**Hand-over after the visit to the packing plant**

The customer runs several hundred transfer and pusher stations and repairs them in its own workshop. It wants a compact guided pneumatic cylinder: one unit that pushes, carries its tooling and doesn't let it turn. With similar customers, expect 2,000 a year.

**Work**
- Mounted level, 75 mm stroke. Some products need less outward travel: any setting up to 55 mm, made at the machine with hand tools. Deliver it set to 51 mm.
- Pushes a 280 N load outward on 0.5 MPa air and returns with its tooling only. Supply 0.1 to 1.0 MPa, proof 1.5 MPa.
- Carries 18 kg across the stroke at the tool face, sagging no more than 0.2 mm at full reach. Separately, 5.7 N m about the stroke. Free twist under 0.1 degrees.
- Up to 500 mm/s, set separately each way by hand.
- A 24 V DC signal when home.
- -10 to 60 °C, indoors.

**Room**
- A guard stands 93 mm behind the rear mounting face. Retracted, the tool face may be 150 mm ahead of it.
- 170 mm wide and 55 mm high, with side air fittings. 3.3 kg at most.

**Fits existing stations**
- Stroke axis 24 mm above the base.
- Base: M8 from below or M6 from above, 42 mm across by 48 along, front pair 21 mm from the housing's front; 4 mm dowels 42 apart, midway. Or M6 T-bolts in rows 63 apart.
- Rear face: M8 on 98 x 34 mm, 4 mm dowels 42 apart.
- Tool face: M8 on 96 x 30 mm, 4 mm dowels 42 apart.
- 1/8 taper-thread air connections, from the left or from above; 1/4 inch tube.

Their fitters must be able to change seals with ordinary hand tools.

We have moulding, turning, presswork, grinding, casting, milling, sheet metal and assembly in house, with outside suppliers for extrusions, forgings, plating, heat treatment, rubber and standard pneumatic parts.

---

**Force, and a housing 48 mm high**

I start with the push. If the 280 N load may use 70% of the thrust, I need 400 N at 0.5 MPa. A 25 mm bore gives 245 N and is out. A 32 mm bore gives 804 mm² x 0.5 = 402 N. With a 16 mm piston rod it pulls back with 302 N, against 65 N of bush friction with tooling alone.

The stroke axis lies 24 mm above the base, so a symmetrical housing is 48 mm high. A 40 mm bore would leave 4 mm above and below, with no room for switch grooves. The bore stays at 32.

A standard profile cylinder with a separate guide is the obvious alternative. An ISO 15552 cylinder is 94 mm long plus its stroke, so 169 mm here, and the tool face may stand only 150 mm ahead of the rear. I therefore put bore and guides side by side in one block, with a guide rod on each side and a plate across all three rods.

The base bolts, 42 mm apart, must pass between bore and guides. With guides 78 mm apart, a 6.7 mm bolt hole keeps 1.65 mm of wall to the bore and 2.65 mm to the guide bore.

**Holding 18 kg at full reach**

At full stroke the tool face is 110.5 mm ahead of the front bushes' middle, and the bush centres are 85.5 mm apart. Each rod carries 90 N. A 20 mm steel rod bends 90 x 110.5² x 196 / (3EI) = 0.044 mm. Play adds more: 0.04 mm nominal, and 0.061 mm at most, as rods and bushes are paired by gauge, which gives 0.11 mm at the tool face. Together that is 0.15 mm. A 16 mm rod would bend 0.11 mm and sag 0.22 mm, too much.

Ball bushes would run with less friction, but the common size for a 20 mm shaft is 32 mm outside, and that bore breaks into the T-slots. They also need hardened shafts. Sintered bronze bushes of 20 x 24 x 25 mm fit, two to a rod, one at each end. Their friction has to be paid for: the side load presses the four with about 645 N in all, so at a coefficient of 0.1 they take 65 N of the 122 N that the load leaves.

The guide rods are C45, turned, ground to 19.92 mm and hard chromed 0.02 mm thick. Their seats in the plate are 20.1 mm, so each rod takes its place from its bushes before it is bolted.

The plate is 12 mm S235, milled and nickel plated. Aluminium would be lighter, but fitters will change tools in its M8 threads, and its bolt heads bear on lands less than 4 mm thick. If the rods are stopped by a 2.9 kN blow and all of it bends the plate at the middle, the stress is 2,900 x 78 / 4 / 720 mm³ = 79 MPa, a third of yield.

**Packing the length, and bringing in the air**

The rear cover and its ring take 7.5 mm, the piston with both bumpers 15 mm, and the front cover with its ring 15 mm. With the stroke, that makes 112.5 mm. Turned 6061 covers held by circlips are shorter than screwed end caps, and a fitter opens them with pliers. The piston is also 6061. It clears the bore by 0.1 mm a side and leaves guiding to the rods and to a bronze bush in the front cover.

The body is a 6063 extrusion. At 2,000 a year we use over 225 m, which justifies a die, and the die gives the four switch grooves, the T-slots and a relief channel over the right guide bore without cutting. The three bores are extruded 2 mm under size because they stray. The main one is honed to 32.025 mm and closes to 32 mm under 25 µm of hard anodising. The thinnest wall round the bore is 1.6 mm, beside the base bolt holes: 1.5 x 16 / 1.6 = 15 MPa at proof pressure.

Each chamber has a side port and a top port, the top one plugged. A 3 mm drilling slants from each top port over the guide bore into the cylinder. At 500 mm/s the air in it moves at 804 / 7.07 x 0.5 = 57 m/s. At the front, a cross drilling joins side and top ports. At the rear, the side port must stand 30.5 mm from the end to clear an M8 mounting hole, so its cross drilling meets a lengthwise one from the top port, which a pressed ball closes at the rear face.

The piston goes in from the front, past the air way. There the bore is relieved to 33.1 mm, so the 32.9 mm seal touches no edge before a 20 degree taper leads it in.

**Stopping short, and stopping softly**

For adjustable travel I could run the piston rod out through the rear cover to a stop nut, but that adds a sliding seal. The guide rods already pass through the body without touching the air, so I let them stand 84.5 mm out behind and clamp a collar on each. One collar alone would load the guides with 804 N x 39 mm = 31 N m at full pressure.

A collar is 12.5 mm wide and carries a 5 mm urethane buffer. Set 56 mm from the body, the pair gives 51 mm of travel; at the last full grip they give 65 mm. To serve all 75 mm the tails would have to be 94.5 mm long, and the guard stands at 93. For full stroke the collars come off, with the slide pushed out so that they clear the guard, and urethane bumpers on the piston meet the covers.

These stops set the speed limit. I allow 0.4 J a stroke. With a slide of about 1.8 kg, that is 1.4 kg of tooling at 500 mm/s, or 18 kg at 200 mm/s. I estimate that the buffers then pass 2.9 kN at 1 MPa, against 7.6 kN of grip from both collars at 9 N m on each screw. Air cushions would take more energy, but they need length in both covers.

**Bought parts, wiring and assembly**

Seals, circlips, guide bushes, a split magnet ring, plugs and screws are bought. So are two meter-out flow controls with push-in elbows and finger-set needles, and a reed switch that slides in a groove and closes over the magnet at home. Its lead runs 2 mm outside the left collar's path and is then fixed to the machine.

Ball, bushes and plugs go into the body first, then the rear cover. The piston group goes in from the front and the front cover closes it. Guide rods and plate follow; each rod is picked by gauge for its pressed-in bushes, with 0.061 mm of play at most. The bolts are tightened with the slide home and each rod held by its spanner flats in the 10 mm gap behind the plate. Collars, flow controls and switch come last. For new seals, a fitter removes the plate and the circlips; hex keys, spanners and circlip pliers are enough.

**Against the hand-over note**

- Stroke: met, 75 mm. Shortened travel: met, up to 65 mm, delivered at 51.
- Push: 402 N against a 280 N load and 65 N of bush friction leaves 57 N for the seals and the back-pressure of the metered exhaust. That is thin at speed; both must be worked out and tested before release.
- Sag: 0.15 mm by calculation. The margin is thin and bush wear eats into it; to be tested.
- Free twist: met at 20 °C by pairing rods and bushes, a step that the model's assembly order still lacks. Unpaired and all at their limits, they would give 2 x 0.074 / 78 rad = 0.11 degrees from one side to the other with the rods clamped square to the plate; 0.06 degrees at nominal play. The pressed-in bushes and chromed rods are therefore gauged, and the thickest rods kept for the widest bushes: 0.013 mm thicker than the thinnest, they leave 0.074 - 0.013 = 0.061 mm of play, and 2 x 0.061 / 78 rad = 0.09 degrees. At 60 °C it isn't shown: bronze outgrows steel by 20 x 40 x 0.000006 = 0.005 mm, which makes 0.097 degrees, and the aluminium body and bush wear add to that. Thicker rods must be worked out.
- 5.7 N m about the stroke: met; it puts 73 N on each rod, less than the payload does.
- Speed: missed with full payload. 18 kg may run at 200 mm/s; at 500 mm/s it brings 2.5 J, which I expect the stops to survive (6 kN on collars that grip 7.6 kN, under 8 kN on circlip grooves that bear 14 kN, all by estimate) but which wears them. For that, hydraulic shock absorbers on the station must stop the slide at both ends, as at full stroke the guard leaves no room even for the collars. The customer must say whether the stations can take them. Air flow at 500 mm/s is to be tested.
- Proof pressure and the temperature range: to be tested. Running on 0.1 MPa: missed with full payload, because the 60 N of return thrust doesn't cover the 65 N of bush friction at full reach; with light tooling, to be tested. Question to the customer: must 18 kg run on 0.1 MPa? That would take bushes of lower friction, to be found by test.
- Room: met. 84.5 of 93 mm behind, 134.5 of 150 mm ahead, 151 of 170 mm wide over collar and flow controls, 49 of 55 mm high.
- Mass: met, about 2.9 of 3.3 kg by estimate.
- Home signal: the reed lies 0.5 mm from the magnet's middle at home; that it switches there is to be tested.
- Air connections: met, 1/8 ports on the left and on top, push-ins for 1/4 inch tube. Seal change: met with the tools named above.
- Mounting: met on the base (42 x 48 mm, T-slots 63 mm apart) and the tool face (96 x 30 mm), each with dowels 42 mm apart; missed on the rear face with the brackets as they are. There the collars land on the customer's bracket, so its thickness comes off the set travel, and its M8 heads must be sunk because they lie in the collars' path. It also needs holes for the guide rods, and a notch where the switch's lead leaves the groove. Question to the customer: can the workshop rework its brackets, at most 10 mm thick so that 65 - 10 = 55 mm of travel remains? The sunk heads must then be low ones, 5 mm high; ordinary 8 mm heads would leave only 2 mm of bracket under them.

Two more weak spots stay open: nothing holds the slide when the air is off, and the gaps at plate and collars can pinch. Questions to the customer: may the slide drift without air, or must a rod lock be added? And can the stations guard the gaps?

The model that follows has neither the absorbers nor anything that the customer's answers may call for. Next:

1. Choose the absorbers and find their place on the station; holds up release.
2. Get all five answers from the customer; the one on brackets holds up release only for rear mounting, the others in any case.
3. Write the pairing into the assembly order, settle the rods' thickness, work out seal friction and back-pressure, and run the open tests; all hold up release.

design.py (build123d, millimetres) builds the pieces and their assembly, and ends with product, the parts list, where each made piece names the folder of its shop programs. Its other words: bodies: what moves as one, the first standing still; joins: how the copies of a body hold; joints: a tree, each at 0 in the pose drawn; after: joints that move first; holds_by: the pair that keeps a setting, or hand, or load; flexible: thin and springy; stops: copies that meet at the end of a range; cables: drawn only; order: each copy with the way it comes from, and how far; show: about six seconds of the product at work; stands: false if it is held, hung or bolted down; mounted: what a wall, door or bench holds; comes_out: pulls right out; in_place: wound, tied or threaded where it sits; carries: the load of its use; yearly: how many are made in a year; spec: the ratings, loads, sizes and flows of such a product; drives: what moves each axis; tools: tool points with their payload; tolerances: datums, sizes and fits that matter, by piece. Part 1 of 2:

FILE: design.py
"""Compact guided pneumatic cylinder: 32 bore, 75 stroke, plain bearings, long guide rods with stop collars.

X runs across, Y from the body's rear face toward the plate, Z up. It is drawn retracted.
"""

import math

from build123d import *


# ---- Main sizes
BORE = 32
STROKE = 75
BODY_W, BODY_H, BODY_L = 112, 48, STROKE + 37.5
AXIS_Z = BODY_H / 2
GUIDE_PITCH = 78
GUIDE_D = 20
ROD_D = 16  # piston rod
RUNNING_PLAY, CHROME = 0.08, 0.02  # off the rods' diameter; the chrome takes up half of it
ANODISE = 0.025  # half of it grows outward, so it closes a bore by its own thickness
LEAD_IN = 0.5
EDGE = 0.3  # broken edges
DRILL_POINT = 118

# ---- Extruded section; heights count from the bore axis
CORNER_R, DIE_R = 1, 0.4
BORE_STOCK = 2  # on the diameter of the three extruded bores, which stray by up to 0.6
CROWN_W, CROWN_Z = 14, 19  # flat over the bore, between the switch grooves
GROOVE_X, GROOVE_W, GROOVE_MOUTH = 11.7, 6.6, 5.2
GROOVE_FLOOR, GROOVE_ROOF, GROOVE_LIP, GROOVE_TOP = 17, 20.1, 20.8, 21.8
TOP_RECESS, BOTTOM_RECESS = (32.4, 34.4), (30.6, 31.8)  # width at the lips, and at the face
CHANNEL_X, CHANNEL_W, CHANNEL_FLOOR_W, CHANNEL_DEPTH = 37.3, 18.5, 12.5, 6
SLOT_PITCH = 63  # T-slots for M6 bolts
SLOT_NECK, SLOT_LIP, SLOT_HEAD, SLOT_HEAD_H, SLOT_DEPTH = 6.5, 3.5, 10.5, 5.5, 9.5

# ---- Body machining
HONED_D = BORE + ANODISE  # H8, and 32 H8 once it is anodised
GUIDE_BORE = 24  # H7
SEAT_D = 34  # H8, for both covers
RING_LAND, RING_GROOVE_D, RING_GROOVE_W = 2, 35.7, 1.65  # JIS B 2804 ring for a 34 bore
HEAD_SEAT_DEPTH, ROD_SEAT_DEPTH = 7.5, 9.6
SEAT_LEAD_D, SEAT_LEAD_ANGLE = 34.7, 30  # leads the 34.5 O-ring into the seat, and again out of the ring groove
ENTRY_D, ENTRY_DEPTH, ENTRY_ANGLE = 33.1, 15.3, 20  # the 32.9 piston seal passes the front air way untouched, then a taper leads it in
MOUNT_THREAD, MOUNT_DRILL = 8, 6.7
REAR_HOLES, REAR_THREAD_DEPTH, REAR_DRILL_DEPTH = (98, 34), 20, 22.5
FOOT_HOLES, FOOT_FROM_FRONT = (42, 48), 21
FOOT_Y = BODY_L - FOOT_FROM_FRONT - FOOT_HOLES[1] / 2
FOOT_CBORE_D, FOOT_CBORE_DEPTH = 11, 7.5
FOOT_THREAD_DEPTH = 16  # from below
DOWEL_D, DOWEL_DEPTH, DOWEL_PITCH = 4, 6, 42  # H7, for ISO 2338 pins
DOWEL_DRILL, DOWEL_DRILL_DEPTH = 3.8, 6.6

# ---- Air ways
PORT_D, PORT_PITCH, PORT_DRILL = 9.728, 0.907, 8.6  # Rp1/8 to ISO 7-1
PORT_USEFUL = 7.4  # full thread that ISO 7-1 asks of a blind port
PORT_THREAD_DEPTH = round(PORT_USEFUL + 2 * PORT_PITCH, 1)  # with the tap's lead
PORT_DEPTH = round(PORT_THREAD_DEPTH + 1.5 * PORT_PITCH, 1)  # to a flat floor, which leaves 1.4 of wall over the guide bore
FRONT_PORT_Y = BODY_L - 12.5
TOP_PORT_X, TOP_PORT_YS = -34, (9, FRONT_PORT_Y)
SIDE_PORT_Z, SIDE_PORT_YS = 16, (30.5, FRONT_PORT_Y)
AIRWAY_D, SLANT_D = 3.8, 3
CROSS_DEPTH = BODY_W / 2 + TOP_PORT_X + 0.5  # side port to the line of the top ports
SLANT_X, SLANT_ANGLE, SLANT_DEPTH = TOP_PORT_X - 2, 40, 35  # top port into the bore
SLANT_YS = (TOP_PORT_YS[0] + 0.5, TOP_PORT_YS[1] - 0.5)  # clear of the cover seats
LINK_Z, LINK_DEPTH = 17, SIDE_PORT_YS[0] - 0.6  # lengthwise drilling that joins the two rear ports
BALL_D, BALL_SEAT_D, BALL_SEAT_DEPTH, BALL_Y = 4, 3.97, 3.2, 2.1
BALL_RECESS_D, BALL_RECESS_DEPTH = 5.2, 0.6
PLUG_L, PLUG_KEY, PLUG_SOCKET = 5, 5, 3  # the R1/8 tapers of plugs and flow controls are drawn parallel

# ---- Retaining rings and covers
RING_T, RING_BACK, RING_OFFSET = 1.5, 2.6, 0.5
RING_EYE_R, RING_EYE_ANGLE, RING_EYE_D, RING_LUG_D = 14.2, 29, 2.5, 5.6
COVER_D = SEAT_D - 0.06
COVER_FLOAT = 0.2  # between step and ring, so that the ring always springs home
COVER_FACE = RING_LAND + RING_T + COVER_FLOAT  # outer face, below the end of the body
HEAD_COVER_L = HEAD_SEAT_DEPTH - COVER_FACE
BOSS_D, BOSS_FOOT_D, BOSS_H = 18, 20, 2.5
HEAD_RECESS_D, HEAD_RECESS_DEPTH = 15, 3
HUB_ROOM_D, HUB_ROOM_DEPTH = 21, 1  # in both covers: a bumper can give 1.7 before the piston's hub meets metal
STEP_EDGE = 0.2  # where the rod cover rests on its narrow step
GASKET_CORD, GASKET_ID, GASKET_GROOVE_W = 1.5, 31.5, 2
ROD_COVER_FLANGE = ROD_SEAT_DEPTH - COVER_FACE
ROD_COVER_L, ROD_COVER_NOSE_D, ROD_COVER_BORE = 11.3, 29, ROD_D + 0.4
ROD_SEAL_D, ROD_SEAL_H, ROD_SEAL_GROOVE_W, ROD_SEAL_LAND = 22, 2.8, 3.15, 1.2
LIP_PRELOAD = 0.25
ROD_BUSH_D, ROD_BUSH_L, ROD_BUSH_PRESS, ROD_BUSH_CLOSES = 19, 5, 0.07, 0.04
ROD_BUSH_DEPTH = HUB_ROOM_DEPTH + ROD_BUSH_L

# ---- Piston group
PISTON_D, PISTON_ROOT_D = BORE - 0.2, 25
REAR_LAND, MIDDLE_LAND, FRONT_LAND = 2, 1.2, 1  # the rear one keeps the seal off the air way when the bumper gives
PISTON_SEAL_GROOVE_W, PISTON_SEAL_W, PISTON_SEAL_SQUEEZE = 2.8, 2.2, 0.45
MAGNET_D, MAGNET_W, MAGNET_GROOVE_W, MAGNET_SPLIT = 31, 2.8, 3, 0.5
MAGNET_AT = REAR_LAND + PISTON_SEAL_GROOVE_W + MIDDLE_LAND
PISTON_L = MAGNET_AT + MAGNET_GROOVE_W + FRONT_LAND
HUB_NECK_D, HUB_NECK_L, HUB_LIP_D, HUB_L = 19, 1, 20.4, 1.8
SPANNER_HOLE_D, SPANNER_HOLE_DEPTH, SPANNER_PITCH = 2.5, 4, 14.5
PILOT_D, PILOT_DEPTH, PILOT_L, PILOT_PLAY = 12, 2.4, 2.1, 0.03
SPIGOT_THREAD, SPIGOT_PITCH, THREAD_CHAMFER = 10, 1, 0.7
SPIGOT_L = PISTON_L + 2 * HUB_L + THREAD_CHAMFER  # its tip enters the head cover's recess
RELIEF_D, RELIEF_W = 8.5, 1.5
BUMPER_D, BUMPER_T, BUMPER_MOUTH_D = 28, 2.5, 21
BUMPER_VENTS, BUMPER_VENT_W, BUMPER_VENT_DEPTH = 4, 2, 0.6
PISTON_Y = HEAD_SEAT_DEPTH + BUMPER_T
SHOULDER_Y = PISTON_Y + PISTON_L + HUB_L
FLATS_AF, FLATS_L, FLATS_RUN_OUT_R = 14, 6.5, 8  # the run-out lifts the rod seal's lip, at 28 degrees at most
SEAL_LEAD_L, SEAL_LEAD_R = 1.5, 0.5

# ---- Plate, rods and bushes
PLATE_W, PLATE_H, PLATE_T, PLATE_GAP = 110, 44, 12, 10
PLATE_Y = BODY_L + PLATE_GAP
PLATE_HOLES = (96, 30)
GUIDE_SEAT_D, GUIDE_SEAT_DEPTH = GUIDE_D + 0.1, 2  # the play lets each rod take its place from its bushes
GUIDE_FLATS_AF, GUIDE_FLATS_L = 17, 11  # held by a spanner between plate and body
GUIDE_BOLT, GUIDE_BOLT_L, GUIDE_BOLT_HOLE, GUIDE_CBORE = 10, 20, 11, (17.5, 6.5)
GUIDE_BOLT_HEAD, GUIDE_BOLT_KEY, GUIDE_BOLT_SOCKET = (16, 6), 7, 4.5  # DIN 7984
ROD_BOLT, ROD_BOLT_L, ROD_BOLT_HOLE, ROD_CBORE = 8, 16, 9, (14, 8.3)
GUIDE_TAP = (8.5, 20, 24)  # drill, thread depth, drill depth
ROD_TAP = (6.8, 16, 19)
TAIL_L, TAIL_CHAMFER = 84.5, (2, 1)
GUIDE_L = TAIL_L + PLATE_Y + GUIDE_SEAT_DEPTH
PISTON_ROD_L = PLATE_Y - SHOULDER_Y
BUSH_L, BUSH_SUNK, BUSH_PRESS = 25, 1, 0.045  # s7 in H7, pressed in on a sizing mandrel

# ---- Stop collars
COLLAR_D, COLLAR_W, COLLAR_GAP, COLLAR_TURN = 37.5, 12.5, 56, 15
COLLAR_BORE = GUIDE_D - 0.02  # H7; so close that clamping hardly bends the hinge
BUFFER_D, BUFFER_BORE, BUFFER_T, BUFFER_DRAFT = 32, GUIDE_D + 0.4, 5, 1  # urethane, on the face toward the body
SET_STROKE = COLLAR_GAP - BUFFER_T
COLLAR_BACK_OFF = TAIL_L - TAIL_CHAMFER[0] - COLLAR_W - COLLAR_GAP  # the last setting that grips over the whole width: 65 of stroke
COLLAR_OFF = TAIL_L - SET_STROKE  # for the full stroke the collars are taken off
SLIT_W, NOTCH_R = 1.6, 12  # the saw runs on into the far wall, which makes the hinge
CLAMP_SCREW, CLAMP_SCREW_L, CLAMP_HOLE, CLAMP_CBORE_D = 5, 16, 5.5, 9
CLAMP_R, CLAMP_SEAT = 14, 7  # screw axis from the rod axis; head seat from the slit's middle, so that the head's corner stands out
CAP_SCREWS = {5: (8.5, 4), 8: (13, 6)}  # ISO 4762: head diameter, key

# ---- Flow controls; heights count outward from the body's side
FC_THREAD_IN, FC_ELBOW_AT, FC_HEX_AT, FC_HEX_TOP, FC_HEX_AF = 5, 4, 18, 23.5, 13
FC_ELBOW_D, FC_OUTLET_D, FC_OUTLET_L, FC_ELBOW_TILT = 15, 13, 18.5, 6
FC_OUTLET_AT = (FC_ELBOW_AT + FC_HEX_AT) / 2
FC_HEX_TURNS = (14, 40)
FC_TUBE_D = 6.35  # 1/4 inch tube
FC_RELEASE_D, FC_RELEASE_T, FC_REACH = 12.4, 1.3, 20.5
FC_NUT_HUB_D, FC_NUT_HUB_H = 7.5, 1.2
FC_NUT_D, FC_NUT_H, FC_KNOB_D, FC_KNOB_AT, FC_KNOB_H = 10, 3.5, 8, 32.8, 4.2
FC_NEEDLE_D, FC_NEEDLE_PITCH = 5, 0.5
FC_SHANK_D, FC_WAIST, FC_BORE, FC_CHAMBER_D = 11, (9, 8, 14), 6.6, 5.4
FC_BORE_TOP, FC_CHAMBER_TOP, FC_CROSS_AT, FC_CROSS_D = 7, 19.5, 10, 3
FC_CORD, FC_GROOVE_W, FC_ORING_ID, FC_ORINGS_AT = 1, 1.4, 9.4, (5.7, 16.3)
FC_SEAT_D, FC_SEAT_OD, FC_SEAT_AT, FC_CHECK_AT, FC_CHECK_H = 2.6, 4, 6, 3, 2.6
FC_LIFT, FC_SPARE_LIFT = 4, 0.5  # needle off its seat, and what is left to its stop
FC_GLAND_AT, FC_GLAND_ID, FC_TUBE_CORD = 17.5, 3.7, 1.8
FC_TUBE_STOP, FC_SOCKET_AT, FC_SOCKET_D, FC_COLLET_AT = 7.5, 10.5, 9.2, 12.6

# ---- Switch and lead
SWITCH_L, SWITCH_Y, SWITCH_H, SWITCH_PLAY = 30, 0.5, 5.3, 0.2
SWITCH_SCREW, SWITCH_SCREW_AT, SWITCH_LAMP_AT, SWITCH_LAMP_D = 2.5, 27.3, 19, 2.2
SWITCH_WELL_D, SWITCH_WELL_DEPTH = 3.8, 0.6
SWITCH_BOARD, SWITCH_BOARD_AT, SWITCH_BOARD_Z = (3.8, 20, 0.6), 4, 2.8
REED_D, REED_L, REED_AT = 1.8, 10, 16.5  # over the magnet at home
LEAD_D, LEAD_Z = 3.4, 2.9
SHEATH_IN, CORE_D, SWITCH_PAD_AT = 1.5, 0.9, 6
LEAD_CLEAR = COLLAR_D / 2 + LEAD_D / 2 + 2  # from the left rod's axis, so that the collar runs under the lead
TIE_BUNDLE, TIE_W, TIE_T, TIE_HEAD = 8.4, 2.5, 1, (4.5, 4.5, 3.6)
BUNDLE = Plane(origin=(-67, -46, 22), x_dir=(4, -1, -3), z_dir=(-13, -10, -14))  # the tie; Z runs down the lead

UP = (Align.CENTER, Align.CENTER, Align.MIN)
DOWN = (Align.CENTER, Align.CENTER, Align.MAX)


# ---------------------------------------------------------------- shared features

def turned_section(points):
    """A closed half section from (radius, z) corners, to revolve about Z."""
    with BuildSketch(Plane.XZ) as section:
        Polygon(*points, align=None)
    return section.sketch


def drilled(d, depth):
    """The room that a twist drill leaves below z = 0."""
    point = d / 2 / math.tan(math.radians(DRILL_POINT / 2))
    with BuildPart(mode=Mode.PRIVATE) as hole:
        revolve(turned_section([(0, 0), (d / 2, 0), (d / 2, -depth), (0, -depth - point)]), Axis.Z)
    return hole.part


def sized_hole(d, depth, drill, drill_depth, sink=EDGE):
    """A blind hole below z = 0, tapped or reamed to d, with its mouth countersunk."""
    with BuildPart(mode=Mode.PRIVATE) as hole:
        add(drilled(drill, drill_depth))
        Cylinder(d / 2, depth, align=DOWN)
        Cone(d / 2, d / 2 + sink, sink, align=DOWN)
    return hole.part


def lead_in(mouth_d, d, angle):
    """A taper that closes from mouth_d at z = 0 to d below it."""
    with BuildPart(mode=Mode.PRIVATE) as taper:
        Cone(d / 2, mouth_d / 2, (mouth_d - d) / 2 / math.tan(math.radians(angle)), align=DOWN)
    return taper.part


def groove(root_d, outer_d, z, width):
    """The section of a ring groove that starts at z."""
    return turned_section([(root_d / 2, z), (outer_d / 2, z), (outer_d / 2, z + width), (root_d / 2, z + width)])


def rims(part, radius):
    """The circular edges of that radius."""
    return part.edges().filter_by(GeomType.CIRCLE).filter_by(lambda e: abs(e.radius - radius) < 1e-4)


# ---------------------------------------------------------------- made pieces

def body_section():
    """The extruded section about the bore axis, with stock in its three bores."""
    half = BODY_H / 2
    with BuildSketch(mode=Mode.PRIVATE) as section:
        RectangleRounded(BODY_W, BODY_H, CORNER_R)
        for side, (at_lips, at_face) in ((1, TOP_RECESS), (-1, BOTTOM_RECESS)):
            groove_side = [(GROOVE_MOUTH / 2, GROOVE_TOP), (GROOVE_MOUTH / 2, GROOVE_LIP), (GROOVE_W / 2, GROOVE_ROOF), (GROOVE_W / 2, GROOVE_FLOOR)]
            right = [(CROWN_W / 2, CROWN_Z), (CROWN_W / 2, GROOVE_TOP),
                     *[(GROOVE_X - x, z) for x, z in groove_side], *[(GROOVE_X + x, z) for x, z in reversed(groove_side)],
                     (at_lips / 2, GROOVE_TOP), (at_face / 2, half)]
            outline = right + [(-x, z) for x, z in reversed(right)]
            Polygon(*[(side * x, side * z) for x, z in outline], align=None, mode=Mode.SUBTRACT)
        with Locations((CHANNEL_X, half)):  # relief channel over the right guide bore
            Polygon((CHANNEL_W / 2, 0), (-CHANNEL_W / 2, 0), (-CHANNEL_FLOOR_W / 2, -CHANNEL_DEPTH), (CHANNEL_FLOOR_W / 2, -CHANNEL_DEPTH), align=None, mode=Mode.SUBTRACT)
        with Locations((-SLOT_PITCH / 2, -half), (SLOT_PITCH / 2, -half)):
            Rectangle(SLOT_NECK, SLOT_DEPTH, align=(Align.CENTER, Align.MIN), mode=Mode.SUBTRACT)
            with Locations((0, SLOT_LIP)):
                Rectangle(SLOT_HEAD, SLOT_HEAD_H, align=(Align.CENTER, Align.MIN), mode=Mode.SUBTRACT)
        relief_z = SLOT_LIP + SLOT_HEAD_H - half - 0.01  # the T-slots' relief is too shallow for the die's radius
        corners = section.vertices().filter_by(lambda v: abs(v.X) < BODY_W / 2 - 2 * CORNER_R)
        shallow = corners.filter_by(lambda v: relief_z < v.Y < 0 and abs(abs(v.X) - SLOT_PITCH / 2) < SLOT_NECK / 2 + 0.01)
        fillet(corners - shallow, DIE_R)
        Circle((BORE - BORE_STOCK) / 2, mode=Mode.SUBTRACT)
        with GridLocations(GUIDE_PITCH, 0, 2, 1):
            Circle((GUIDE_BORE - BORE_STOCK) / 2, mode=Mode.SUBTRACT)
    return section.sketch


def make_body():
    """Origin on the bore axis in the rear face; the bores run along +Y."""
    rear, front = Plane.XZ, Plane((0, BODY_L, 0), x_dir=(1, 0, 0), z_dir=(0, 1, 0))
    top, bottom = Plane.XY.offset(BODY_H / 2), Plane((0, 0, -BODY_H / 2), x_dir=(-1, 0, 0), z_dir=(0, 0, -1))
    side = Plane((-BODY_W / 2, 0, 0), x_dir=(0, 1, 0), z_dir=(-1, 0, 0))
    dowel = sized_hole(DOWEL_D, DOWEL_DEPTH, DOWEL_DRILL, DOWEL_DRILL_DEPTH)
    seat_lead = lead_in(SEAT_LEAD_D, SEAT_D, SEAT_LEAD_ANGLE)
    with BuildPart() as port:
        Cylinder(PORT_DRILL / 2, PORT_DEPTH, align=DOWN)
        Cylinder(PORT_D / 2, PORT_THREAD_DEPTH, align=DOWN)
        Cone(PORT_D / 2, PORT_D / 2 + EDGE, EDGE, align=DOWN)
    with BuildPart() as body:
        with BuildSketch(rear):
            add(body_section())
            Circle(HONED_D / 2, mode=Mode.SUBTRACT)
            with GridLocations(GUIDE_PITCH, 0, 2, 1):
                Circle(GUIDE_BORE / 2, mode=Mode.SUBTRACT)
        extrude(amount=-BODY_L)
        for end, depth in ((rear, HEAD_SEAT_DEPTH), (front, ROD_SEAT_DEPTH)):
            with Locations(end):  # cover seat, ring groove and lead-ins
                Cylinder(SEAT_D / 2, depth, align=DOWN, mode=Mode.SUBTRACT)
                with Locations((0, 0, -RING_LAND)):
                    Cylinder(RING_GROOVE_D / 2, RING_GROOVE_W, align=DOWN, mode=Mode.SUBTRACT)
                with Locations((0, 0, 0), (0, 0, -RING_LAND - RING_GROOVE_W)):
                    add(seat_lead, mode=Mode.SUBTRACT)
                with GridLocations(GUIDE_PITCH, 0, 2, 1):
                    Cone(GUIDE_BORE / 2, GUIDE_BORE / 2 + EDGE, EDGE, align=DOWN, mode=Mode.SUBTRACT)
        with Locations(front):  # the piston's way in
            Cylinder(ENTRY_D / 2, ENTRY_DEPTH, align=DOWN, mode=Mode.SUBTRACT)
            with Locations((0, 0, -ENTRY_DEPTH)):
                add(lead_in(ENTRY_D, HONED_D, ENTRY_ANGLE), mode=Mode.SUBTRACT)
        with Locations(rear):  # rear mounting face
            with Locations((0, 0, -HEAD_SEAT_DEPTH)):
                Cone(HONED_D / 2, HONED_D / 2 + EDGE, EDGE, align=DOWN, mode=Mode.SUBTRACT)
            with GridLocations(*REAR_HOLES, 2, 2):
                add(sized_hole(MOUNT_THREAD, REAR_THREAD_DEPTH, MOUNT_DRILL, REAR_DRILL_DEPTH), mode=Mode.SUBTRACT)
            with GridLocations(DOWEL_PITCH, 0, 2, 1):
                add(dowel, mode=Mode.SUBTRACT)
            with Locations((TOP_PORT_X, LINK_Z)):
                Cylinder(BALL_RECESS_D / 2, BALL_RECESS_DEPTH, align=DOWN, mode=Mode.SUBTRACT)
                Cylinder(BALL_SEAT_D / 2, BALL_SEAT_DEPTH, align=DOWN, mode=Mode.SUBTRACT)
                add(drilled(AIRWAY_D, LINK_DEPTH), mode=Mode.SUBTRACT)
        with Locations(top * Pos(0, FOOT_Y)), GridLocations(*FOOT_HOLES, 2, 2):
            CounterBoreHole(MOUNT_DRILL / 2, FOOT_CBORE_D / 2, FOOT_CBORE_DEPTH)
        with Locations(bottom * Pos(0, FOOT_Y)):  # bottom mounting face
            with GridLocations(*FOOT_HOLES, 2, 2):
                add(sized_hole(MOUNT_THREAD, FOOT_THREAD_DEPTH, MOUNT_DRILL, FOOT_THREAD_DEPTH), mode=Mode.SUBTRACT)
            with GridLocations(DOWEL_PITCH, 0, 2, 1):
                add(dowel, mode=Mode.SUBTRACT)
        with Locations(*[top * Pos(TOP_PORT_X, y) for y in TOP_PORT_YS]):
            add(port.part, mode=Mode.SUBTRACT)
        with Locations(*[top * Pos(SLANT_X, y) * Rot(0, -SLANT_ANGLE, 0) for y in SLANT_YS]):
            add(drilled(SLANT_D, SLANT_DEPTH), mode=Mode.SUBTRACT)
        with Locations(*[side * Pos(y, -SIDE_PORT_Z) for y in SIDE_PORT_YS]):
            add(port.part, mode=Mode.SUBTRACT)
            add(drilled(AIRWAY_D, CROSS_DEPTH), mode=Mode.SUBTRACT)
    return body.part


def make_plate():
    """The face toward the body lies on z = 0, the tool face on top."""
    with BuildPart() as plate:
        with BuildSketch():
            RectangleRounded(PLATE_W, PLATE_H, CORNER_R)
        extrude(amount=PLATE_T)
        chamfer(plate.edges().group_by(Axis.Z)[0] + plate.edges().group_by(Axis.Z)[-1], EDGE)
        with GridLocations(GUIDE_PITCH, 0, 2, 1):  # seats for the guide rods
            Cylinder(GUIDE_SEAT_D / 2, GUIDE_SEAT_DEPTH, align=UP, mode=Mode.SUBTRACT)
        with Locations((0, 0, PLATE_T)):  # tool face
            CounterBoreHole(ROD_BOLT_HOLE / 2, ROD_CBORE[0] / 2, ROD_CBORE[1])
            with GridLocations(GUIDE_PITCH, 0, 2, 1):
                CounterBoreHole(GUIDE_BOLT_HOLE / 2, GUIDE_CBORE[0] / 2, GUIDE_CBORE[1])
            with GridLocations(*PLATE_HOLES, 2, 2):
                Hole(MOUNT_THREAD / 2)
            with GridLocations(DOWEL_PITCH, 0, 2, 1):
                add(sized_hole(DOWEL_D, DOWEL_DEPTH, DOWEL_DRILL, DOWEL_DRILL_DEPTH), mode=Mode.SUBTRACT)
        mouths = rims(plate, MOUNT_THREAD / 2) + rims(plate, GUIDE_SEAT_D / 2).group_by(Axis.Z)[0]
        for d, _ in (ROD_CBORE, GUIDE_CBORE):
            mouths += rims(plate, d / 2).group_by(Axis.Z)[-1]
        chamfer(mouths, EDGE)
    return plate.part


def make_guide_rod():
    """The tail stands on z = 0, the tapped end on top."""
    r = (GUIDE_D - RUNNING_PLAY) / 2
    long, deep = TAIL_CHAMFER
    with BuildPart() as rod:
        revolve(turned_section([(0, 0), (r - deep, 0), (r, long), (r, GUIDE_L - LEAD_IN), (r - LEAD_IN, GUIDE_L), (0, GUIDE_L)]), Axis.Z)
        with Locations((0, 0, GUIDE_L)):
            add(sized_hole(GUIDE_BOLT, GUIDE_TAP[1], GUIDE_TAP[0], GUIDE_TAP[2]), mode=Mode.SUBTRACT)
            with PolarLocations(GUIDE_FLATS_AF / 2, 2):  # spanner flats
                Box(GUIDE_D, GUIDE_D, GUIDE_FLATS_L, align=(Align.MIN, Align.CENTER, Align.MAX), mode=Mode.SUBTRACT)
    return rod.part


def make_piston_rod():
    """The shoulder for the piston lies on z = 0, the tapped end on top."""
    r, pilot, thread = (ROD_D - RUNNING_PLAY) / 2, (PILOT_D - PILOT_PLAY) / 2, SPIGOT_THREAD / 2
    with BuildPart() as rod:
        revolve(turned_section([
            (0, -SPIGOT_L), (thread - THREAD_CHAMFER, -SPIGOT_L), (thread, THREAD_CHAMFER - SPIGOT_L), (thread, -PILOT_L), (pilot - EDGE, -PILOT_L), (pilot, EDGE - PILOT_L),
            (pilot, 0), (r - EDGE, 0), (r, EDGE), (r, PISTON_ROD_L - SEAL_LEAD_L), (r - SEAL_LEAD_R, PISTON_ROD_L), (0, PISTON_ROD_L)]), Axis.Z)
        revolve(groove(RELIEF_D, PILOT_D, -PILOT_L - RELIEF_W, RELIEF_W), Axis.Z, mode=Mode.SUBTRACT)
        with Locations((0, 0, PISTON_ROD_L)):
            add(sized_hole(ROD_BOLT, ROD_TAP[1], ROD_TAP[0], ROD_TAP[2]), mode=Mode.SUBTRACT)
        with BuildSketch(Plane.XZ), Locations((0, PISTON_ROD_L)), GridLocations(FLATS_AF + 2 * FLATS_RUN_OUT_R, 0, 2, 1):  # spanner flats
            SlotCenterToCenter(2 * FLATS_L, 2 * FLATS_RUN_OUT_R, rotation=90)
        extrude(amount=ROD_D, both=True, mode=Mode.SUBTRACT)
    return rod.part


def make_piston():
    """The rear flange lies on z = 0; the rod enters from the top."""
    with BuildPart() as piston:
        Cylinder(PISTON_D / 2, PISTON_L, align=UP)
        with Locations((0, 0, -HUB_L)):
            Cylinder(HUB_LIP_D / 2, PISTON_L + 2 * HUB_L, align=UP)
        lips = rims(piston, HUB_LIP_D / 2).sort_by(Axis.Z)
        chamfer([*rims(piston, PISTON_D / 2), lips[0], lips[-1]], EDGE)
        revolve(groove(PISTON_ROOT_D, BORE, REAR_LAND, PISTON_SEAL_GROOVE_W), Axis.Z, mode=Mode.SUBTRACT)
        revolve(groove(PISTON_ROOT_D, BORE, MAGNET_AT, MAGNET_GROOVE_W), Axis.Z, mode=Mode.SUBTRACT)
        for z in (-HUB_NECK_L, PISTON_L):  # necks that hold the bumpers
            revolve(groove(HUB_NECK_D, BORE, z, HUB_NECK_L), Axis.Z, mode=Mode.SUBTRACT)
        with Locations((0, 0, PISTON_L + HUB_L)):
            CounterBoreHole(SPIGOT_THREAD / 2, PILOT_D / 2, PILOT_DEPTH)
        chamfer(rims(piston, PILOT_D / 2).sort_by(Axis.Z)[-1], EDGE)
        with Locations(Plane.YX.offset(HUB_L)), GridLocations(0, SPANNER_PITCH, 1, 2):  # for a pin spanner
            add(drilled(SPANNER_HOLE_D, SPANNER_HOLE_DEPTH), mode=Mode.SUBTRACT)
    return piston.part


def make_head_cover():
    """The face under the retaining ring lies on z = 0, the boss below it."""
    with BuildPart() as cover:
        Cylinder(COVER_D / 2, HEAD_COVER_L, align=UP)
        chamfer(rims(cover, COVER_D / 2), EDGE)
        Cone(BOSS_D / 2, BOSS_FOOT_D / 2, BOSS_H, align=DOWN)
        revolve(groove(GASKET_ID, SEAT_D, (HEAD_COVER_L - GASKET_GROOVE_W) / 2, GASKET_GROOVE_W), Axis.Z, mode=Mode.SUBTRACT)
        with Locations((0, 0, HEAD_COVER_L)):
            Cylinder(HUB_ROOM_D / 2, HUB_ROOM_DEPTH, align=DOWN, mode=Mode.SUBTRACT)
            Cylinder(HEAD_RECESS_D / 2, HEAD_RECESS_DEPTH, align=DOWN, mode=Mode.SUBTRACT)
        chamfer(rims(cover, HUB_ROOM_D / 2).sort_by(Axis.Z)[-1], EDGE)
    return cover.part


def make_rod_cover():
    """The face under the retaining ring lies on z = 0; air flows round the nose on top."""
    with BuildPart() as cover:
        Cylinder(COVER_D / 2, ROD_COVER_FLANGE, align=UP)
        Cylinder(ROD_COVER_NOSE_D / 2, ROD_COVER_L, align=UP)
        with Locations((0, 0, ROD_COVER_L)):
            Cylinder(HUB_ROOM_D / 2, HUB_ROOM_DEPTH, align=DOWN, mode=Mode.SUBTRACT)
            CounterBoreHole(ROD_COVER_BORE / 2, ROD_BUSH_D / 2, ROD_BUSH_DEPTH)
        chamfer(rims(cover, COVER_D / 2).sort_by(Axis.Z)[-1], STEP_EDGE)
        chamfer([rims(cover, COVER_D / 2).sort_by(Axis.Z)[0], *[rims(cover, d / 2).sort_by(Axis.Z)[-1] for d in (ROD_COVER_NOSE_D, HUB_ROOM_D, ROD_BUSH_D)]], EDGE)
        revolve(groove(GASKET_ID, SEAT_D, (ROD_COVER_FLANGE - GASKET_GROOVE_W) / 2, GASKET_GROOVE_W), Axis.Z, mode=Mode.SUBTRACT)
        revolve(groove(ROD_D, ROD_SEAL_D, ROD_SEAL_LAND, ROD_SEAL_GROOVE_W), Axis.Z, mode=Mode.SUBTRACT)
    return cover.part


def make_rod_bush():
    with BuildPart() as bush:
        Cylinder((ROD_BUSH_D + ROD_BUSH_PRESS) / 2, ROD_BUSH_L, align=UP)
        Hole((ROD_D + ROD_BUSH_CLOSES) / 2)  # the bore closes to size when it is pressed in
        chamfer(bush.edges().filter_by(GeomType.CIRCLE), EDGE)
    return bush.part


def make_bumper():
    """Its back lies on z = 0; the vents let air under it when it rests on a cover."""
    with BuildPart() as bumper:
        Cylinder(BUMPER_D / 2, BUMPER_T, align=UP)
        with Locations((0, 0, BUMPER_T)):
            CounterBoreHole(HUB_NECK_D / 2, BUMPER_MOUTH_D / 2, BUMPER_T - HUB_NECK_L)
            with PolarLocations(BUMPER_D / 2, BUMPER_VENTS, 45):
                Box(BUMPER_D / 2, BUMPER_VENT_W, BUMPER_VENT_DEPTH, align=DOWN, mode=Mode.SUBTRACT)
    return bumper.part


def make_stop_collar():
    """One-piece clamp collar about Z, slit toward -Y; the screw goes in from -X."""
    with BuildPart() as collar:
        Cylinder(COLLAR_D / 2, COLLAR_W)
        Hole(COLLAR_BORE / 2)
        chamfer(rims(collar, COLLAR_D / 2), LEAD_IN)
        chamfer(rims(collar, COLLAR_BORE / 2), EDGE)
        with Locations(Plane((-CLAMP_SEAT, -CLAMP_R, 0), z_dir=(-1, 0, 0))):
            Cylinder(CLAMP_CBORE_D / 2, COLLAR_D, align=UP, mode=Mode.SUBTRACT)
            Cylinder(CLAMP_HOLE / 2, CLAMP_SEAT, align=DOWN, mode=Mode.SUBTRACT)
            Cylinder(CLAMP_SCREW / 2, COLLAR_D, align=DOWN, mode=Mode.SUBTRACT)
        with Locations((0, NOTCH_R)):
            Box(SLIT_W, COLLAR_D, COLLAR_W, align=(Align.CENTER, Align.MAX, Align.CENTER), mode=Mode.SUBTRACT)
    return collar.part


def make_collar_buffer():
    """Its back lies on z = 0, on the collar; the top meets the body round the guide bore."""
    draft = BUFFER_T * math.tan(math.radians(BUFFER_DRAFT))
    with BuildPart() as buffer:
        revolve(turned_section([(BUFFER_BORE / 2, 0), (BUFFER_D / 2, 0), (BUFFER_D / 2 - draft, BUFFER_T), (BUFFER_BORE / 2 + draft, BUFFER_T)]), Axis.Z)
        fillet(buffer.edges().group_by(Axis.Z)[-1], LEAD_IN)
    return buffer.part


# ---------------------------------------------------------------- bought pieces

def make_guide_bush():
    with BuildPart() as bush:
        Cylinder((GUIDE_BORE + BUSH_PRESS) / 2, BUSH_L, align=UP)
        Hole(GUIDE_D / 2)
        chamfer(bush.edges().filter_by(GeomType.CIRCLE), LEAD_IN)
    return bush.part


def make_retaining_ring():
    """Sprung into its groove, with the gap toward -Y."""
    r = RING_GROOVE_D / 2
    eyes = PolarLocations(RING_EYE_R, 2, -90 - RING_EYE_ANGLE, 2 * RING_EYE_ANGLE, endpoint=True)
    gap = 2 * RING_EYE_R * math.sin(math.radians(RING_EYE_ANGLE))
    with BuildPart() as ring:
        with BuildSketch() as flat:
            Circle(r)
            with Locations((0, -RING_OFFSET)):
                Circle(r - RING_BACK, mode=Mode.SUBTRACT)
            Rectangle(gap, 2 * r, align=(Align.CENTER, Align.MAX), mode=Mode.SUBTRACT)
            with eyes:
                Circle(RING_LUG_D / 2)
                Rectangle(RING_LUG_D, RING_LUG_D, align=(Align.MIN, Align.CENTER))
                Circle(RING_EYE_D / 2, mode=Mode.SUBTRACT)
            Circle(r, mode=Mode.INTERSECT)
            fillet(flat.vertices().filter_by(lambda v: RING_EYE_R < math.hypot(v.X, v.Y) < r - 1 and abs(v.X) > gap / 2 + RING_EYE_D / 2).group_by(Axis.Y)[-1], 1.5)
        extrude(amount=RING_T)
    return ring.part


def o_ring(bore, cord):
    with BuildPart() as ring:
        Torus((bore + cord) / 2, cord / 2)
    return ring.part


def lip_seal(inner_d, outer_d, height, preload):
    """A U-cup with its heel on z = 0 and its lips, drawn free, on top."""
    a, b = inner_d / 2, outer_d / 2
    w = b - a
    flank = [(0.1 * w, 0), (0.1 * w, 0.4 * height), (-preload, 0.85 * height), (0.15 * w, height), (0.4 * w, 0.5 * height)]
    with BuildPart() as seal:
        revolve(turned_section([(b - r, z) for r, z in flank] + [(a + r, z) for r, z in reversed(flank)]), Axis.Z)
    return seal.part


def make_cover_gasket():
    return o_ring(GASKET_ID, GASKET_CORD)


def make_rod_seal():
    return lip_seal(ROD_D, ROD_SEAL_D, ROD_SEAL_H, LIP_PRELOAD)


def make_piston_seal():
    """Double-acting seal of oval section, drawn free."""
    depth = (BORE - PISTON_ROOT_D) / 2 + PISTON_SEAL_SQUEEZE
    with BuildPart() as seal:
        with BuildSketch(Plane.XZ), Locations((PISTON_ROOT_D / 2 + depth / 2, 0)):
            SlotOverall(depth, PISTON_SEAL_W)
        revolve(axis=Axis.Z)
    return seal.part


def make_magnet():
    """Split, to spring over the piston's land."""
    with BuildPart() as magnet:
        Cylinder(MAGNET_D / 2, MAGNET_W)
        Hole(PISTON_ROOT_D / 2)
        Box(MAGNET_SPLIT, MAGNET_D, MAGNET_W, align=(Align.CENTER, Align.MIN, Align.CENTER), mode=Mode.SUBTRACT)
    return magnet.part


def socket_screw(d, length, head_d, head_h, key, socket):
    with BuildPart() as screw:
        Cylinder(head_d / 2, head_h, align=UP)
        Cylinder(d / 2, length, align=DOWN)
        chamfer(screw.edges().group_by(Axis.Z)[0] + screw.edges().group_by(Axis.Z)[-1], 0.6)
        with BuildSketch(Plane.XY.offset(head_h)):
            RegularPolygon(key / 2, 6, major_radius=False)
        extrude(amount=-socket, mode=Mode.SUBTRACT)
    return screw.part


def cap_screw(d, length):
    head_d, key = CAP_SCREWS[d]
    return socket_screw(d, length, head_d, d, key, 0.55 * d)


def make_guide_bolt():
    return socket_screw(GUIDE_BOLT, GUIDE_BOLT_L, *GUIDE_BOLT_HEAD, GUIDE_BOLT_KEY, GUIDE_BOLT_SOCKET)


def make_rod_bolt():
    return cap_screw(ROD_BOLT, ROD_BOLT_L)


def make_collar_screw():
    return cap_screw(CLAMP_SCREW, CLAMP_SCREW_L)


def make_port_plug():
    with BuildPart() as plug:
        Cylinder(PORT_D / 2, PLUG_L, align=DOWN)
        chamfer(plug.edges().filter_by(GeomType.CIRCLE), LEAD_IN)
        with BuildSketch():
            RegularPolygon(PLUG_KEY / 2, 6, major_radius=False)
        extrude(amount=-PLUG_SOCKET, mode=Mode.SUBTRACT)
    return plug.part


def make_ball():
    with BuildPart() as ball:
        Sphere(BALL_D / 2)
    return ball.part


# The parts of a flow control share one origin: z = 0 on the body's side, +Z outward, the outlet toward +X.

def knurled(d, height, ribs):
    """A straight-knurled disc on z = 0."""
    with BuildPart(mode=Mode.PRIVATE) as disc:
        Cylinder(d / 2, height, align=UP)
        chamfer(disc.edges().filter_by(GeomType.CIRCLE), LEAD_IN)
        with PolarLocations(d / 2, ribs):
            Box(0.5, 0.5, height, rotation=(0, 0, 45), align=UP, mode=Mode.SUBTRACT)
    return disc.part


def make_flow_stem():
    corner = FC_HEX_AF / 2 / math.cos(math.radians(30))
    waist_d, waist_from, waist_to = FC_WAIST
    with BuildPart() as stem:
        with BuildSketch(Plane.XY.offset(FC_HEX_AT)):
            RegularPolygon(corner, 6)
        extrude(amount=FC_HEX_TOP - FC_HEX_AT)
        revolve(turned_section([(FC_HEX_AF / 2 - 2, FC_HEX_TOP), (corner, FC_HEX_TOP - 1.5), (corner, FC_HEX_TOP)]), Axis.Z, mode=Mode.SUBTRACT)
        revolve(turned_section([  # thread, the bead that keeps the elbow on, shank
            (0, -FC_THREAD_IN), (PORT_D / 2 - LEAD_IN, -FC_THREAD_IN), (PORT_D / 2, LEAD_IN - FC_THREAD_IN), (PORT_D / 2, FC_ELBOW_AT - 1),
            (FC_SHANK_D / 2 + EDGE, FC_ELBOW_AT - EDGE), (FC_SHANK_D / 2 + EDGE, FC_ELBOW_AT), (FC_SHANK_D / 2, FC_ELBOW_AT),
            (FC_SHANK_D / 2, FC_HEX_AT), (0, FC_HEX_AT)]), Axis.Z)
        revolve(groove(waist_d, FC_ELBOW_D, waist_from, waist_to - waist_from), Axis.Z, mode=Mode.SUBTRACT)
        for z in FC_ORINGS_AT:
            revolve(groove(FC_ORING_ID, FC_ELBOW_D, z - FC_GROOVE_W / 2, FC_GROOVE_W), Axis.Z, mode=Mode.SUBTRACT)
        for d, top in ((FC_BORE, FC_BORE_TOP), (FC_CHAMBER_D, FC_CHAMBER_TOP), (FC_NEEDLE_D, FC_HEX_TOP)):
            with Locations((0, 0, -FC_THREAD_IN)):
                Cylinder(d / 2, top + FC_THREAD_IN, align=UP, mode=Mode.SUBTRACT)
        with Locations((0, 0, FC_CROSS_AT)):
            for turn in ((0, 90, 0), (90, 0, 0)):
                Cylinder(FC_CROSS_D / 2, FC_ELBOW_D, rotation=turn, mode=Mode.SUBTRACT)
    return stem.part


FC_OUTLET = Plane.YZ.shift_origin((0, 0, FC_OUTLET_AT))


def make_flow_elbow():
    with BuildPart() as elbow:
        with Locations((0, 0, FC_ELBOW_AT)):
            Cylinder(FC_ELBOW_D / 2, FC_HEX_AT - FC_ELBOW_AT, align=UP)
        chamfer(elbow.edges().filter_by(GeomType.CIRCLE), LEAD_IN)
        with Locations(FC_OUTLET):
            Cylinder(FC_OUTLET_D / 2, FC_OUTLET_L, align=UP)
            Cylinder(FC_TUBE_D / 2 - 1, FC_OUTLET_L, align=UP, mode=Mode.SUBTRACT)
        chamfer(elbow.faces().sort_by(Axis.X)[-1].outer_wire().edges(), LEAD_IN)
        for d, start in ((FC_TUBE_D + 0.1, FC_TUBE_STOP), (FC_SOCKET_D, FC_SOCKET_AT)):
            with Locations(FC_OUTLET.offset(start)):
                Cylinder(d / 2, FC_OUTLET_L, align=UP, mode=Mode.SUBTRACT)
        Cylinder(FC_SHANK_D / 2 + 0.03, FC_HEX_TOP, align=UP, mode=Mode.SUBTRACT)
    return elbow.part


def make_flow_collet():
    """A steel sleeve whose teeth lean into the tube."""
    with BuildPart() as collet:
        with Locations(FC_OUTLET.offset(FC_COLLET_AT)):
            Cylinder(FC_SOCKET_D / 2, FC_OUTLET_L - FC_COLLET_AT, align=UP)
            Cone(FC_TUBE_D / 2 - 0.2, FC_TUBE_D / 2 + 0.7, 1.5, align=UP, mode=Mode.SUBTRACT)
            with PolarLocations(FC_TUBE_D / 2, 8):
                Box(1.2, 1, 1.5, align=UP, mode=Mode.SUBTRACT)
            with Locations((0, 0, 1.5)):
                Cylinder(FC_TUBE_D / 2 + 0.7, FC_OUTLET_L, align=UP, mode=Mode.SUBTRACT)
    return collet.part


def make_flow_release_ring():
    with BuildPart() as ring:
        with Locations(FC_OUTLET.offset(FC_REACH)):
            Cylinder(FC_RELEASE_D / 2, FC_RELEASE_T, align=DOWN)
            chamfer(ring.edges().filter_by(GeomType.CIRCLE), EDGE)
            Cylinder(FC_TUBE_D / 2 + 0.7, FC_REACH - FC_COLLET_AT - 2.2, align=DOWN)
            Hole(FC_TUBE_D / 2 + 0.05)
    return ring.part


def make_flow_tube_seal():
    return o_ring(FC_TUBE_D - 0.2, FC_TUBE_CORD)


def make_flow_swivel_seal():
    return o_ring(FC_ORING_ID, FC_CORD)


def make_flow_needle_seal():
    return o_ring(FC_GLAND_ID, FC_CORD)


def make_flow_seat():
    """The needle's seat: a tube that carries the check seal and stands on four ribs."""
    with BuildPart() as seat:
        with BuildSketch(Plane.XY.offset(-FC_THREAD_IN)):
            for turn in (45, 135):
                Rectangle(FC_BORE, 1, rotation=turn)
            Circle(FC_BORE / 2, mode=Mode.INTERSECT)
        extrude(amount=FC_THREAD_IN)
        with Locations((0, 0, FC_SEAT_AT)):
            Cylinder(FC_SEAT_OD / 2, FC_SEAT_AT + FC_THREAD_IN, align=DOWN)
        with Locations((0, 0, FC_CHECK_AT)):
            Cylinder(FC_SEAT_OD / 2 + 0.5, 1, align=UP)
        Hole(FC_SEAT_D / 2)
    return seat.part


def make_flow_check_seal():
    return lip_seal(FC_SEAT_OD, FC_BORE, FC_CHECK_H, 0.1)


def make_flow_needle():
    gland_r, gland_top = FC_CHAMBER_D / 2 - 0.05, FC_CHAMBER_TOP - FC_SPARE_LIFT
    gland_foot, closes_at = 2 * FC_GLAND_AT - gland_top, FC_SEAT_AT + FC_LIFT
    taper = 0.2  # radius per length
    with BuildPart() as needle:
        revolve(turned_section([
            (0, FC_SEAT_AT), (FC_SEAT_D / 2 - taper * FC_LIFT, FC_SEAT_AT), (FC_SEAT_D / 2 + taper, closes_at + 1), (FC_SEAT_D / 2 + taper, gland_foot),
            (gland_r, gland_foot), (gland_r, gland_top), (FC_NEEDLE_D / 2, gland_top), (FC_NEEDLE_D / 2, FC_KNOB_AT), (0, FC_KNOB_AT)]), Axis.Z)
        revolve(groove(FC_GLAND_ID, FC_BORE, FC_GLAND_AT - FC_GROOVE_W / 2, FC_GROOVE_W), Axis.Z, mode=Mode.SUBTRACT)
        with Locations((0, 0, FC_KNOB_AT)):
            add(knurled(FC_KNOB_D, FC_KNOB_H, 22))
    return needle.part


def make_flow_lock_nut():
    with BuildPart() as nut:
        with Locations((0, 0, FC_HEX_TOP)):
            Cylinder(FC_NUT_HUB_D / 2, FC_NUT_HUB_H, align=UP)
            with Locations((0, 0, FC_NUT_HUB_H)):
                add(knurled(FC_NUT_D, FC_NUT_H, 26))
            Hole(FC_NEEDLE_D / 2)
    return nut.part


# The parts of the switch share one origin: on the groove's floor under the lead's end, +Y along the groove.

def make_switch_case():
    """Its shoulders bear under the groove's lips."""
    wide, narrow = (GROOVE_W - SWITCH_PLAY) / 2, (GROOVE_MOUTH - 2 * SWITCH_PLAY) / 2
    lips = GROOVE_ROOF - GROOVE_FLOOR + GROOVE_W / 2  # x + z along their sloping undersides
    right = [(wide - EDGE, SWITCH_PLAY), (wide, SWITCH_PLAY + EDGE), (wide, lips - wide), (narrow, lips - narrow), (narrow, SWITCH_PLAY + SWITCH_H)]
    board_w, board_l, board_t = SWITCH_BOARD
    with BuildPart() as case:
        with BuildSketch(Plane.XZ):
            Polygon(*right, *[(-x, z) for x, z in reversed(right)], align=None)
        extrude(amount=-SWITCH_L)
        with Locations((0, SWITCH_BOARD_AT, SWITCH_BOARD_Z + 1.6)):  # potted room
            Box(board_w, board_l, SWITCH_BOARD_Z + 0.9, align=(Align.CENTER, Align.MIN, Align.MAX), mode=Mode.SUBTRACT)
        with Locations(Plane.XZ * Pos(0, LEAD_Z)):
            Cylinder(LEAD_D / 2, SWITCH_BOARD_AT, align=DOWN, mode=Mode.SUBTRACT)
        with Locations((0, SWITCH_SCREW_AT, SWITCH_PLAY + SWITCH_H)):
            CounterBoreHole(SWITCH_SCREW / 2, SWITCH_WELL_D / 2, SWITCH_WELL_DEPTH)
        with Locations((0, SWITCH_LAMP_AT, SWITCH_BOARD_Z)):
            Cylinder(SWITCH_LAMP_D / 2, SWITCH_H, align=UP, mode=Mode.SUBTRACT)
    return case.part


def make_switch_board():
    """With the lamp's resistor and the suppressor diode on top."""
    with BuildPart() as board:
        with Locations((0, SWITCH_BOARD_AT, SWITCH_BOARD_Z)):
            Box(*SWITCH_BOARD, align=(Align.CENTER, Align.MIN, Align.MIN))
        with Locations((0, SWITCH_LAMP_AT - 7, SWITCH_BOARD_Z + SWITCH_BOARD[2])), GridLocations(0, 4, 1, 2):
            Box(1.6, 3.2, 0.7, align=UP)
    return board.part


def make_switch_reed():
    with BuildPart() as reed:
        with Locations(Plane.XZ * Pos(0, SWITCH_BOARD_Z - REED_D / 2, -REED_AT)):
            Cylinder(REED_D / 2, REED_L)
            fillet(reed.edges().filter_by(GeomType.CIRCLE), REED_D / 3)
            Cylinder(0.2, REED_L + 4)
    return reed.part


def make_switch_lamp():
    foot = SWITCH_BOARD_Z + SWITCH_BOARD[2]
    with BuildPart() as lamp:
        with Locations((0, SWITCH_LAMP_AT, foot)):
            Cylinder(SWITCH_LAMP_D / 2, SWITCH_PLAY + SWITCH_H - foot, align=UP)
        fillet(lamp.edges().sort_by(Axis.Z)[-1], EDGE)
    return lamp.part


def make_switch_screw():
    with BuildPart() as screw:
        with Locations((0, SWITCH_SCREW_AT)):
            Cylinder(SWITCH_SCREW / 2, SWITCH_H, align=UP)
            chamfer(screw.edges().filter_by(GeomType.CIRCLE), EDGE)
            with Locations((0, 0, SWITCH_H)):
                Box(SWITCH_SCREW, 0.5, 0.8, align=DOWN, mode=Mode.SUBTRACT)
    return screw.part


def make_cable_tie():
    """Closed about Z, with its head toward -X and the tail cut off."""
    r = TIE_BUNDLE / 2
    with BuildPart() as tie:
        with Locations((-r - TIE_HEAD[2] / 2, 0)):
            Box(TIE_HEAD[2], TIE_HEAD[0], TIE_HEAD[1])
        fillet(tie.edges(), LEAD_IN)
        Cylinder(r + TIE_T, TIE_W)
        Hole(r)
    return tie.part


# ---------------------------------------------------------------- assembly

def forward(y, x=0):
    """On a bore's axis, with the piece's +Z toward the plate."""
    return Location((x, y, AXIS_Z), (-90, 0, 0))


def rearward(y, x=0):
    """On a bore's axis, with the piece's +Z toward the tails and its +Y up."""
    return Location((x, y, AXIS_Z), (90, 0, 0))

GUIDE_XS = (-GUIDE_PITCH / 2, GUIDE_PITCH / 2)
COLLARS = [rearward(-COLLAR_GAP - COLLAR_W / 2, x) * Rot(0, 0, COLLAR_TURN) for x in GUIDE_XS]
CLAMP_PLACE = Location((-CLAMP_SEAT, -CLAMP_R, 0), (0, -90, 0))
FLOW_CONTROLS = [Plane((-BODY_W / 2, y, AXIS_Z + SIDE_PORT_Z), x_dir=(0, -1, 0), z_dir=(-1, 0, 0)).location for y in SIDE_PORT_YS]
ELBOWS = [place * Rot(0, 0, FC_ELBOW_TILT) for place in FLOW_CONTROLS]
SWITCH = Location((GROOVE_X, SWITCH_Y, AXIS_Z + GROOVE_FLOOR))
ROD_COVER_Y = BODY_L - COVER_FACE

if __name__ == "__main__":
    guide_rod, guide_bush, guide_bolt = make_guide_rod(), make_guide_bush(), make_guide_bolt()
    ring, gasket, bumper, plug = make_retaining_ring(), make_cover_gasket(), make_bumper(), make_port_plug()
    collar, collar_screw, collar_buffer = make_stop_collar(), make_collar_screw(), make_collar_buffer()
    stem, elbow, collet, release_ring = make_flow_stem(), make_flow_elbow(), make_flow_collet(), make_flow_release_ring()
    seat, needle, lock_nut = make_flow_seat(), make_flow_needle(), make_flow_lock_nut()
    tube_seal, swivel_seal, needle_seal, check_seal = make_flow_tube_seal(), make_flow_swivel_seal(), make_flow_needle_seal(), make_flow_check_seal()
    assembly = Compound(children=[
        Location((0, 0, AXIS_Z)) * make_body(),  # Body-1
        *[forward(y, x) * guide_bush for y in (BUSH_SUNK, BODY_L - BUSH_SUNK - BUSH_L) for x in GUIDE_XS],  # Guide bush
        Location((TOP_PORT_X, BALL_Y, AXIS_Z + LINK_Z)) * make_ball(),  # Passage ball-1
        *[Location((TOP_PORT_X, y, BODY_H)) * plug for y in TOP_PORT_YS],  # Port plug
        forward(COVER_FACE) * make_head_cover(),  # Head cover-1
        rearward(ROD_COVER_Y) * make_rod_cover(),  # Rod cover-1
        *[forward(y) * gasket for y in (COVER_FACE + HEAD_COVER_L / 2, ROD_COVER_Y - ROD_COVER_FLANGE / 2)],  # Cover gasket
        *[rearward(y) * ring for y in (RING_LAND + RING_T, BODY_L - RING_LAND)],  # Retaining ring
        forward(ROD_COVER_Y - ROD_COVER_L + HUB_ROOM_DEPTH) * make_rod_bush(),  # Rod bush-1
        rearward(ROD_COVER_Y - ROD_SEAL_LAND) * make_rod_seal(),  # Rod seal-1
        forward(PISTON_Y) * make_piston(),  # Piston-1
        forward(PISTON_Y + REAR_LAND + PISTON_SEAL_GROOVE_W / 2) * make_piston_seal(),  # Piston seal-1
        forward(PISTON_Y + MAGNET_AT + MAGNET_GROOVE_W / 2) * make_magnet(),  # Magnet-1
        *[place * bumper for place in (rearward(PISTON_Y), forward(PISTON_Y + PISTON_L))],  # Bumper
        forward(SHOULDER_Y) * make_piston_rod(),  # Piston rod-1
        forward(PLATE_Y) * make_plate(),  # Plate-1
        forward(PLATE_Y + PLATE_T - ROD_CBORE[1]) * make_rod_bolt(),  # Piston rod bolt with thread lock-1
        *[forward(-TAIL_L, x) * guide_rod for x in GUIDE_XS],  # Guide rod
        *[forward(PLATE_Y + PLATE_T - GUIDE_CBORE[1], x) * guide_bolt for x in GUIDE_XS],  # Guide rod bolt with thread lock
        *[place * collar for place in COLLARS],  # Stop collar
        *[place * CLAMP_PLACE * collar_screw for place in COLLARS],  # Collar screw
        *[forward(-COLLAR_GAP, x) * collar_buffer for x in GUIDE_XS],  # Collar buffer
        *[place * Rot(0, 0, turn) * stem for place, turn in zip(FLOW_CONTROLS, FC_HEX_TURNS)],  # Flow control stem
        *[place * elbow for place in ELBOWS],  # Flow control elbow
        *[place * collet for place in ELBOWS],  # Flow control collet
        *[place * release_ring for place in ELBOWS],  # Flow control release ring
        *[place * FC_OUTLET.offset((FC_SOCKET_AT + FC_COLLET_AT) / 2).location * tube_seal for place in ELBOWS],  # Flow control tube seal
        *[place * Pos(0, 0, z) * swivel_seal for z in FC_ORINGS_AT for place in FLOW_CONTROLS],  # Flow control swivel seal
        *[place * seat for place in FLOW_CONTROLS],  # Flow control seat
        *[place * Location((0, 0, FC_CHECK_AT), (180, 0, 0)) * check_seal for place in FLOW_CONTROLS],  # Flow control check seal
        *[place * needle for place in FLOW_CONTROLS],  # Flow control needle
        *[place * Pos(0, 0, FC_GLAND_AT) * needle_seal for place in FLOW_CONTROLS],  # Flow control needle seal
        *[place * lock_nut for place in FLOW_CONTROLS],  # Flow control lock nut
        SWITCH * make_switch_case(),  # Switch case-1
        SWITCH * make_switch_board(),  # Switch board-1
        SWITCH * make_switch_reed(),  # Switch reed contact-1
        SWITCH * make_switch_lamp(),  # Switch lamp-1
        SWITCH * make_switch_screw(),  # Switch set screw-1
        BUNDLE.location * make_cable_tie(),  # Cable tie-1
    ])


# ---------------------------------------------------------------- product

def thread(male, d, pitch, start, end):
    return {"male": male, "d": d, "pitch": pitch, "from": list(start), "to": list(end)}


def strand(across, along, deep, way):
    """A point of the tied lead and its direction, in the bundle's own frame."""
    at = BUNDLE.from_local_coords((across, -deep, along))
    return ["frame", list(at), list(BUNDLE.from_local_coords((way[0], -way[2], way[1])) - BUNDLE.origin)]


def round_collar(angle, y, lean):
    """A point of the lead just outside the left collar's path, that far past its top; it leans toward +Y by that slope."""
    sin, cos = math.sin(math.radians(angle)), math.cos(math.radians(angle))
    return ["frame", [GUIDE_XS[0] - LEAD_CLEAR * sin, y, AXIS_Z + LEAD_CLEAR * cos], [-cos, lean, -sin]]


def in_switch(x, y, z):
    return list((SWITCH * Pos(x, y, z)).position)


def cover_limits(flange):
    """Rim, O-ring groove and thickness of a cover's flange."""
    return [*[{"at": [0, 0, z], "d": COVER_D, "size": "h7"} for z in (LEAD_IN, flange - LEAD_IN)],
            {"at": [0, 0, flange / 2], "d": GASKET_ID, "size": "h9", "ra": 1.6},
            {"at": [GASKET_ID / 2, 0, flange], "place": 0.03}]


def flow_control(n):
    """All copies of the nth flow control."""
    return [f"{name}-{n}" for name in FLOW_PARTS] + [f"Flow control swivel seal-{n + 2}"]


FLOW_CONTROL = "one-way flow control valve, meter-out elbow, R1/8, 1/4 inch push-in tube, 10 bar"
FLOW_PARTS = {
    "Flow control stem": {"material": "brass", "finish": "#9a9272 nickel", "grams": 11.5, "threads": [
        thread(True, PORT_D, PORT_PITCH, (0, 0, FC_ELBOW_AT - 1), (0, 0, -FC_THREAD_IN)),
        thread(False, FC_NEEDLE_D, FC_NEEDLE_PITCH, (0, 0, FC_HEX_TOP), (0, 0, FC_CHAMBER_TOP))]},
    "Flow control elbow": {"material": "PBT-GF30", "finish": "#4c4e57 plastic", "grams": 2.9},
    "Flow control collet": {"material": "stainless steel 304", "finish": "stainless steel", "grams": 1},
    "Flow control release ring": {"material": "acetal (POM)", "finish": "#e3d793 plastic", "grams": 0.25},
    "Flow control tube seal": {"material": "rubber NBR", "finish": "black rubber", "grams": 0.06},
    "Flow control swivel seal": {"material": "rubber NBR", "finish": "black rubber", "grams": 0.03},
    "Flow control seat": {"material": "acetal (POM)", "finish": "white plastic", "grams": 0.15},
    "Flow control check seal": {"material": "rubber NBR", "finish": "black rubber", "grams": 0.05},
    "Flow control needle": {"material": "stainless steel 303", "finish": "#8d8470 nickel", "grams": 4.4, "threads": [
        thread(True, FC_NEEDLE_D, FC_NEEDLE_PITCH, (0, 0, FC_KNOB_AT), (0, 0, FC_CHAMBER_TOP - FC_SPARE_LIFT))]},
    "Flow control needle seal": {"material": "rubber NBR", "finish": "black rubber", "grams": 0.02},
    "Flow control lock nut": {"material": "aluminium 6061-T6", "finish": "#1f93b8 anodised", "grams": 0.5, "threads": [
        thread(False, FC_NEEDLE_D, FC_NEEDLE_PITCH, (0, 0, FC_HEX_TOP + FC_NUT_HUB_H + FC_NUT_H), (0, 0, FC_HEX_TOP))]},
}
REED_SWITCH = "cylinder reed switch, two-wire, 24 V DC 40 mA, with lamp and 0.5 m lead"
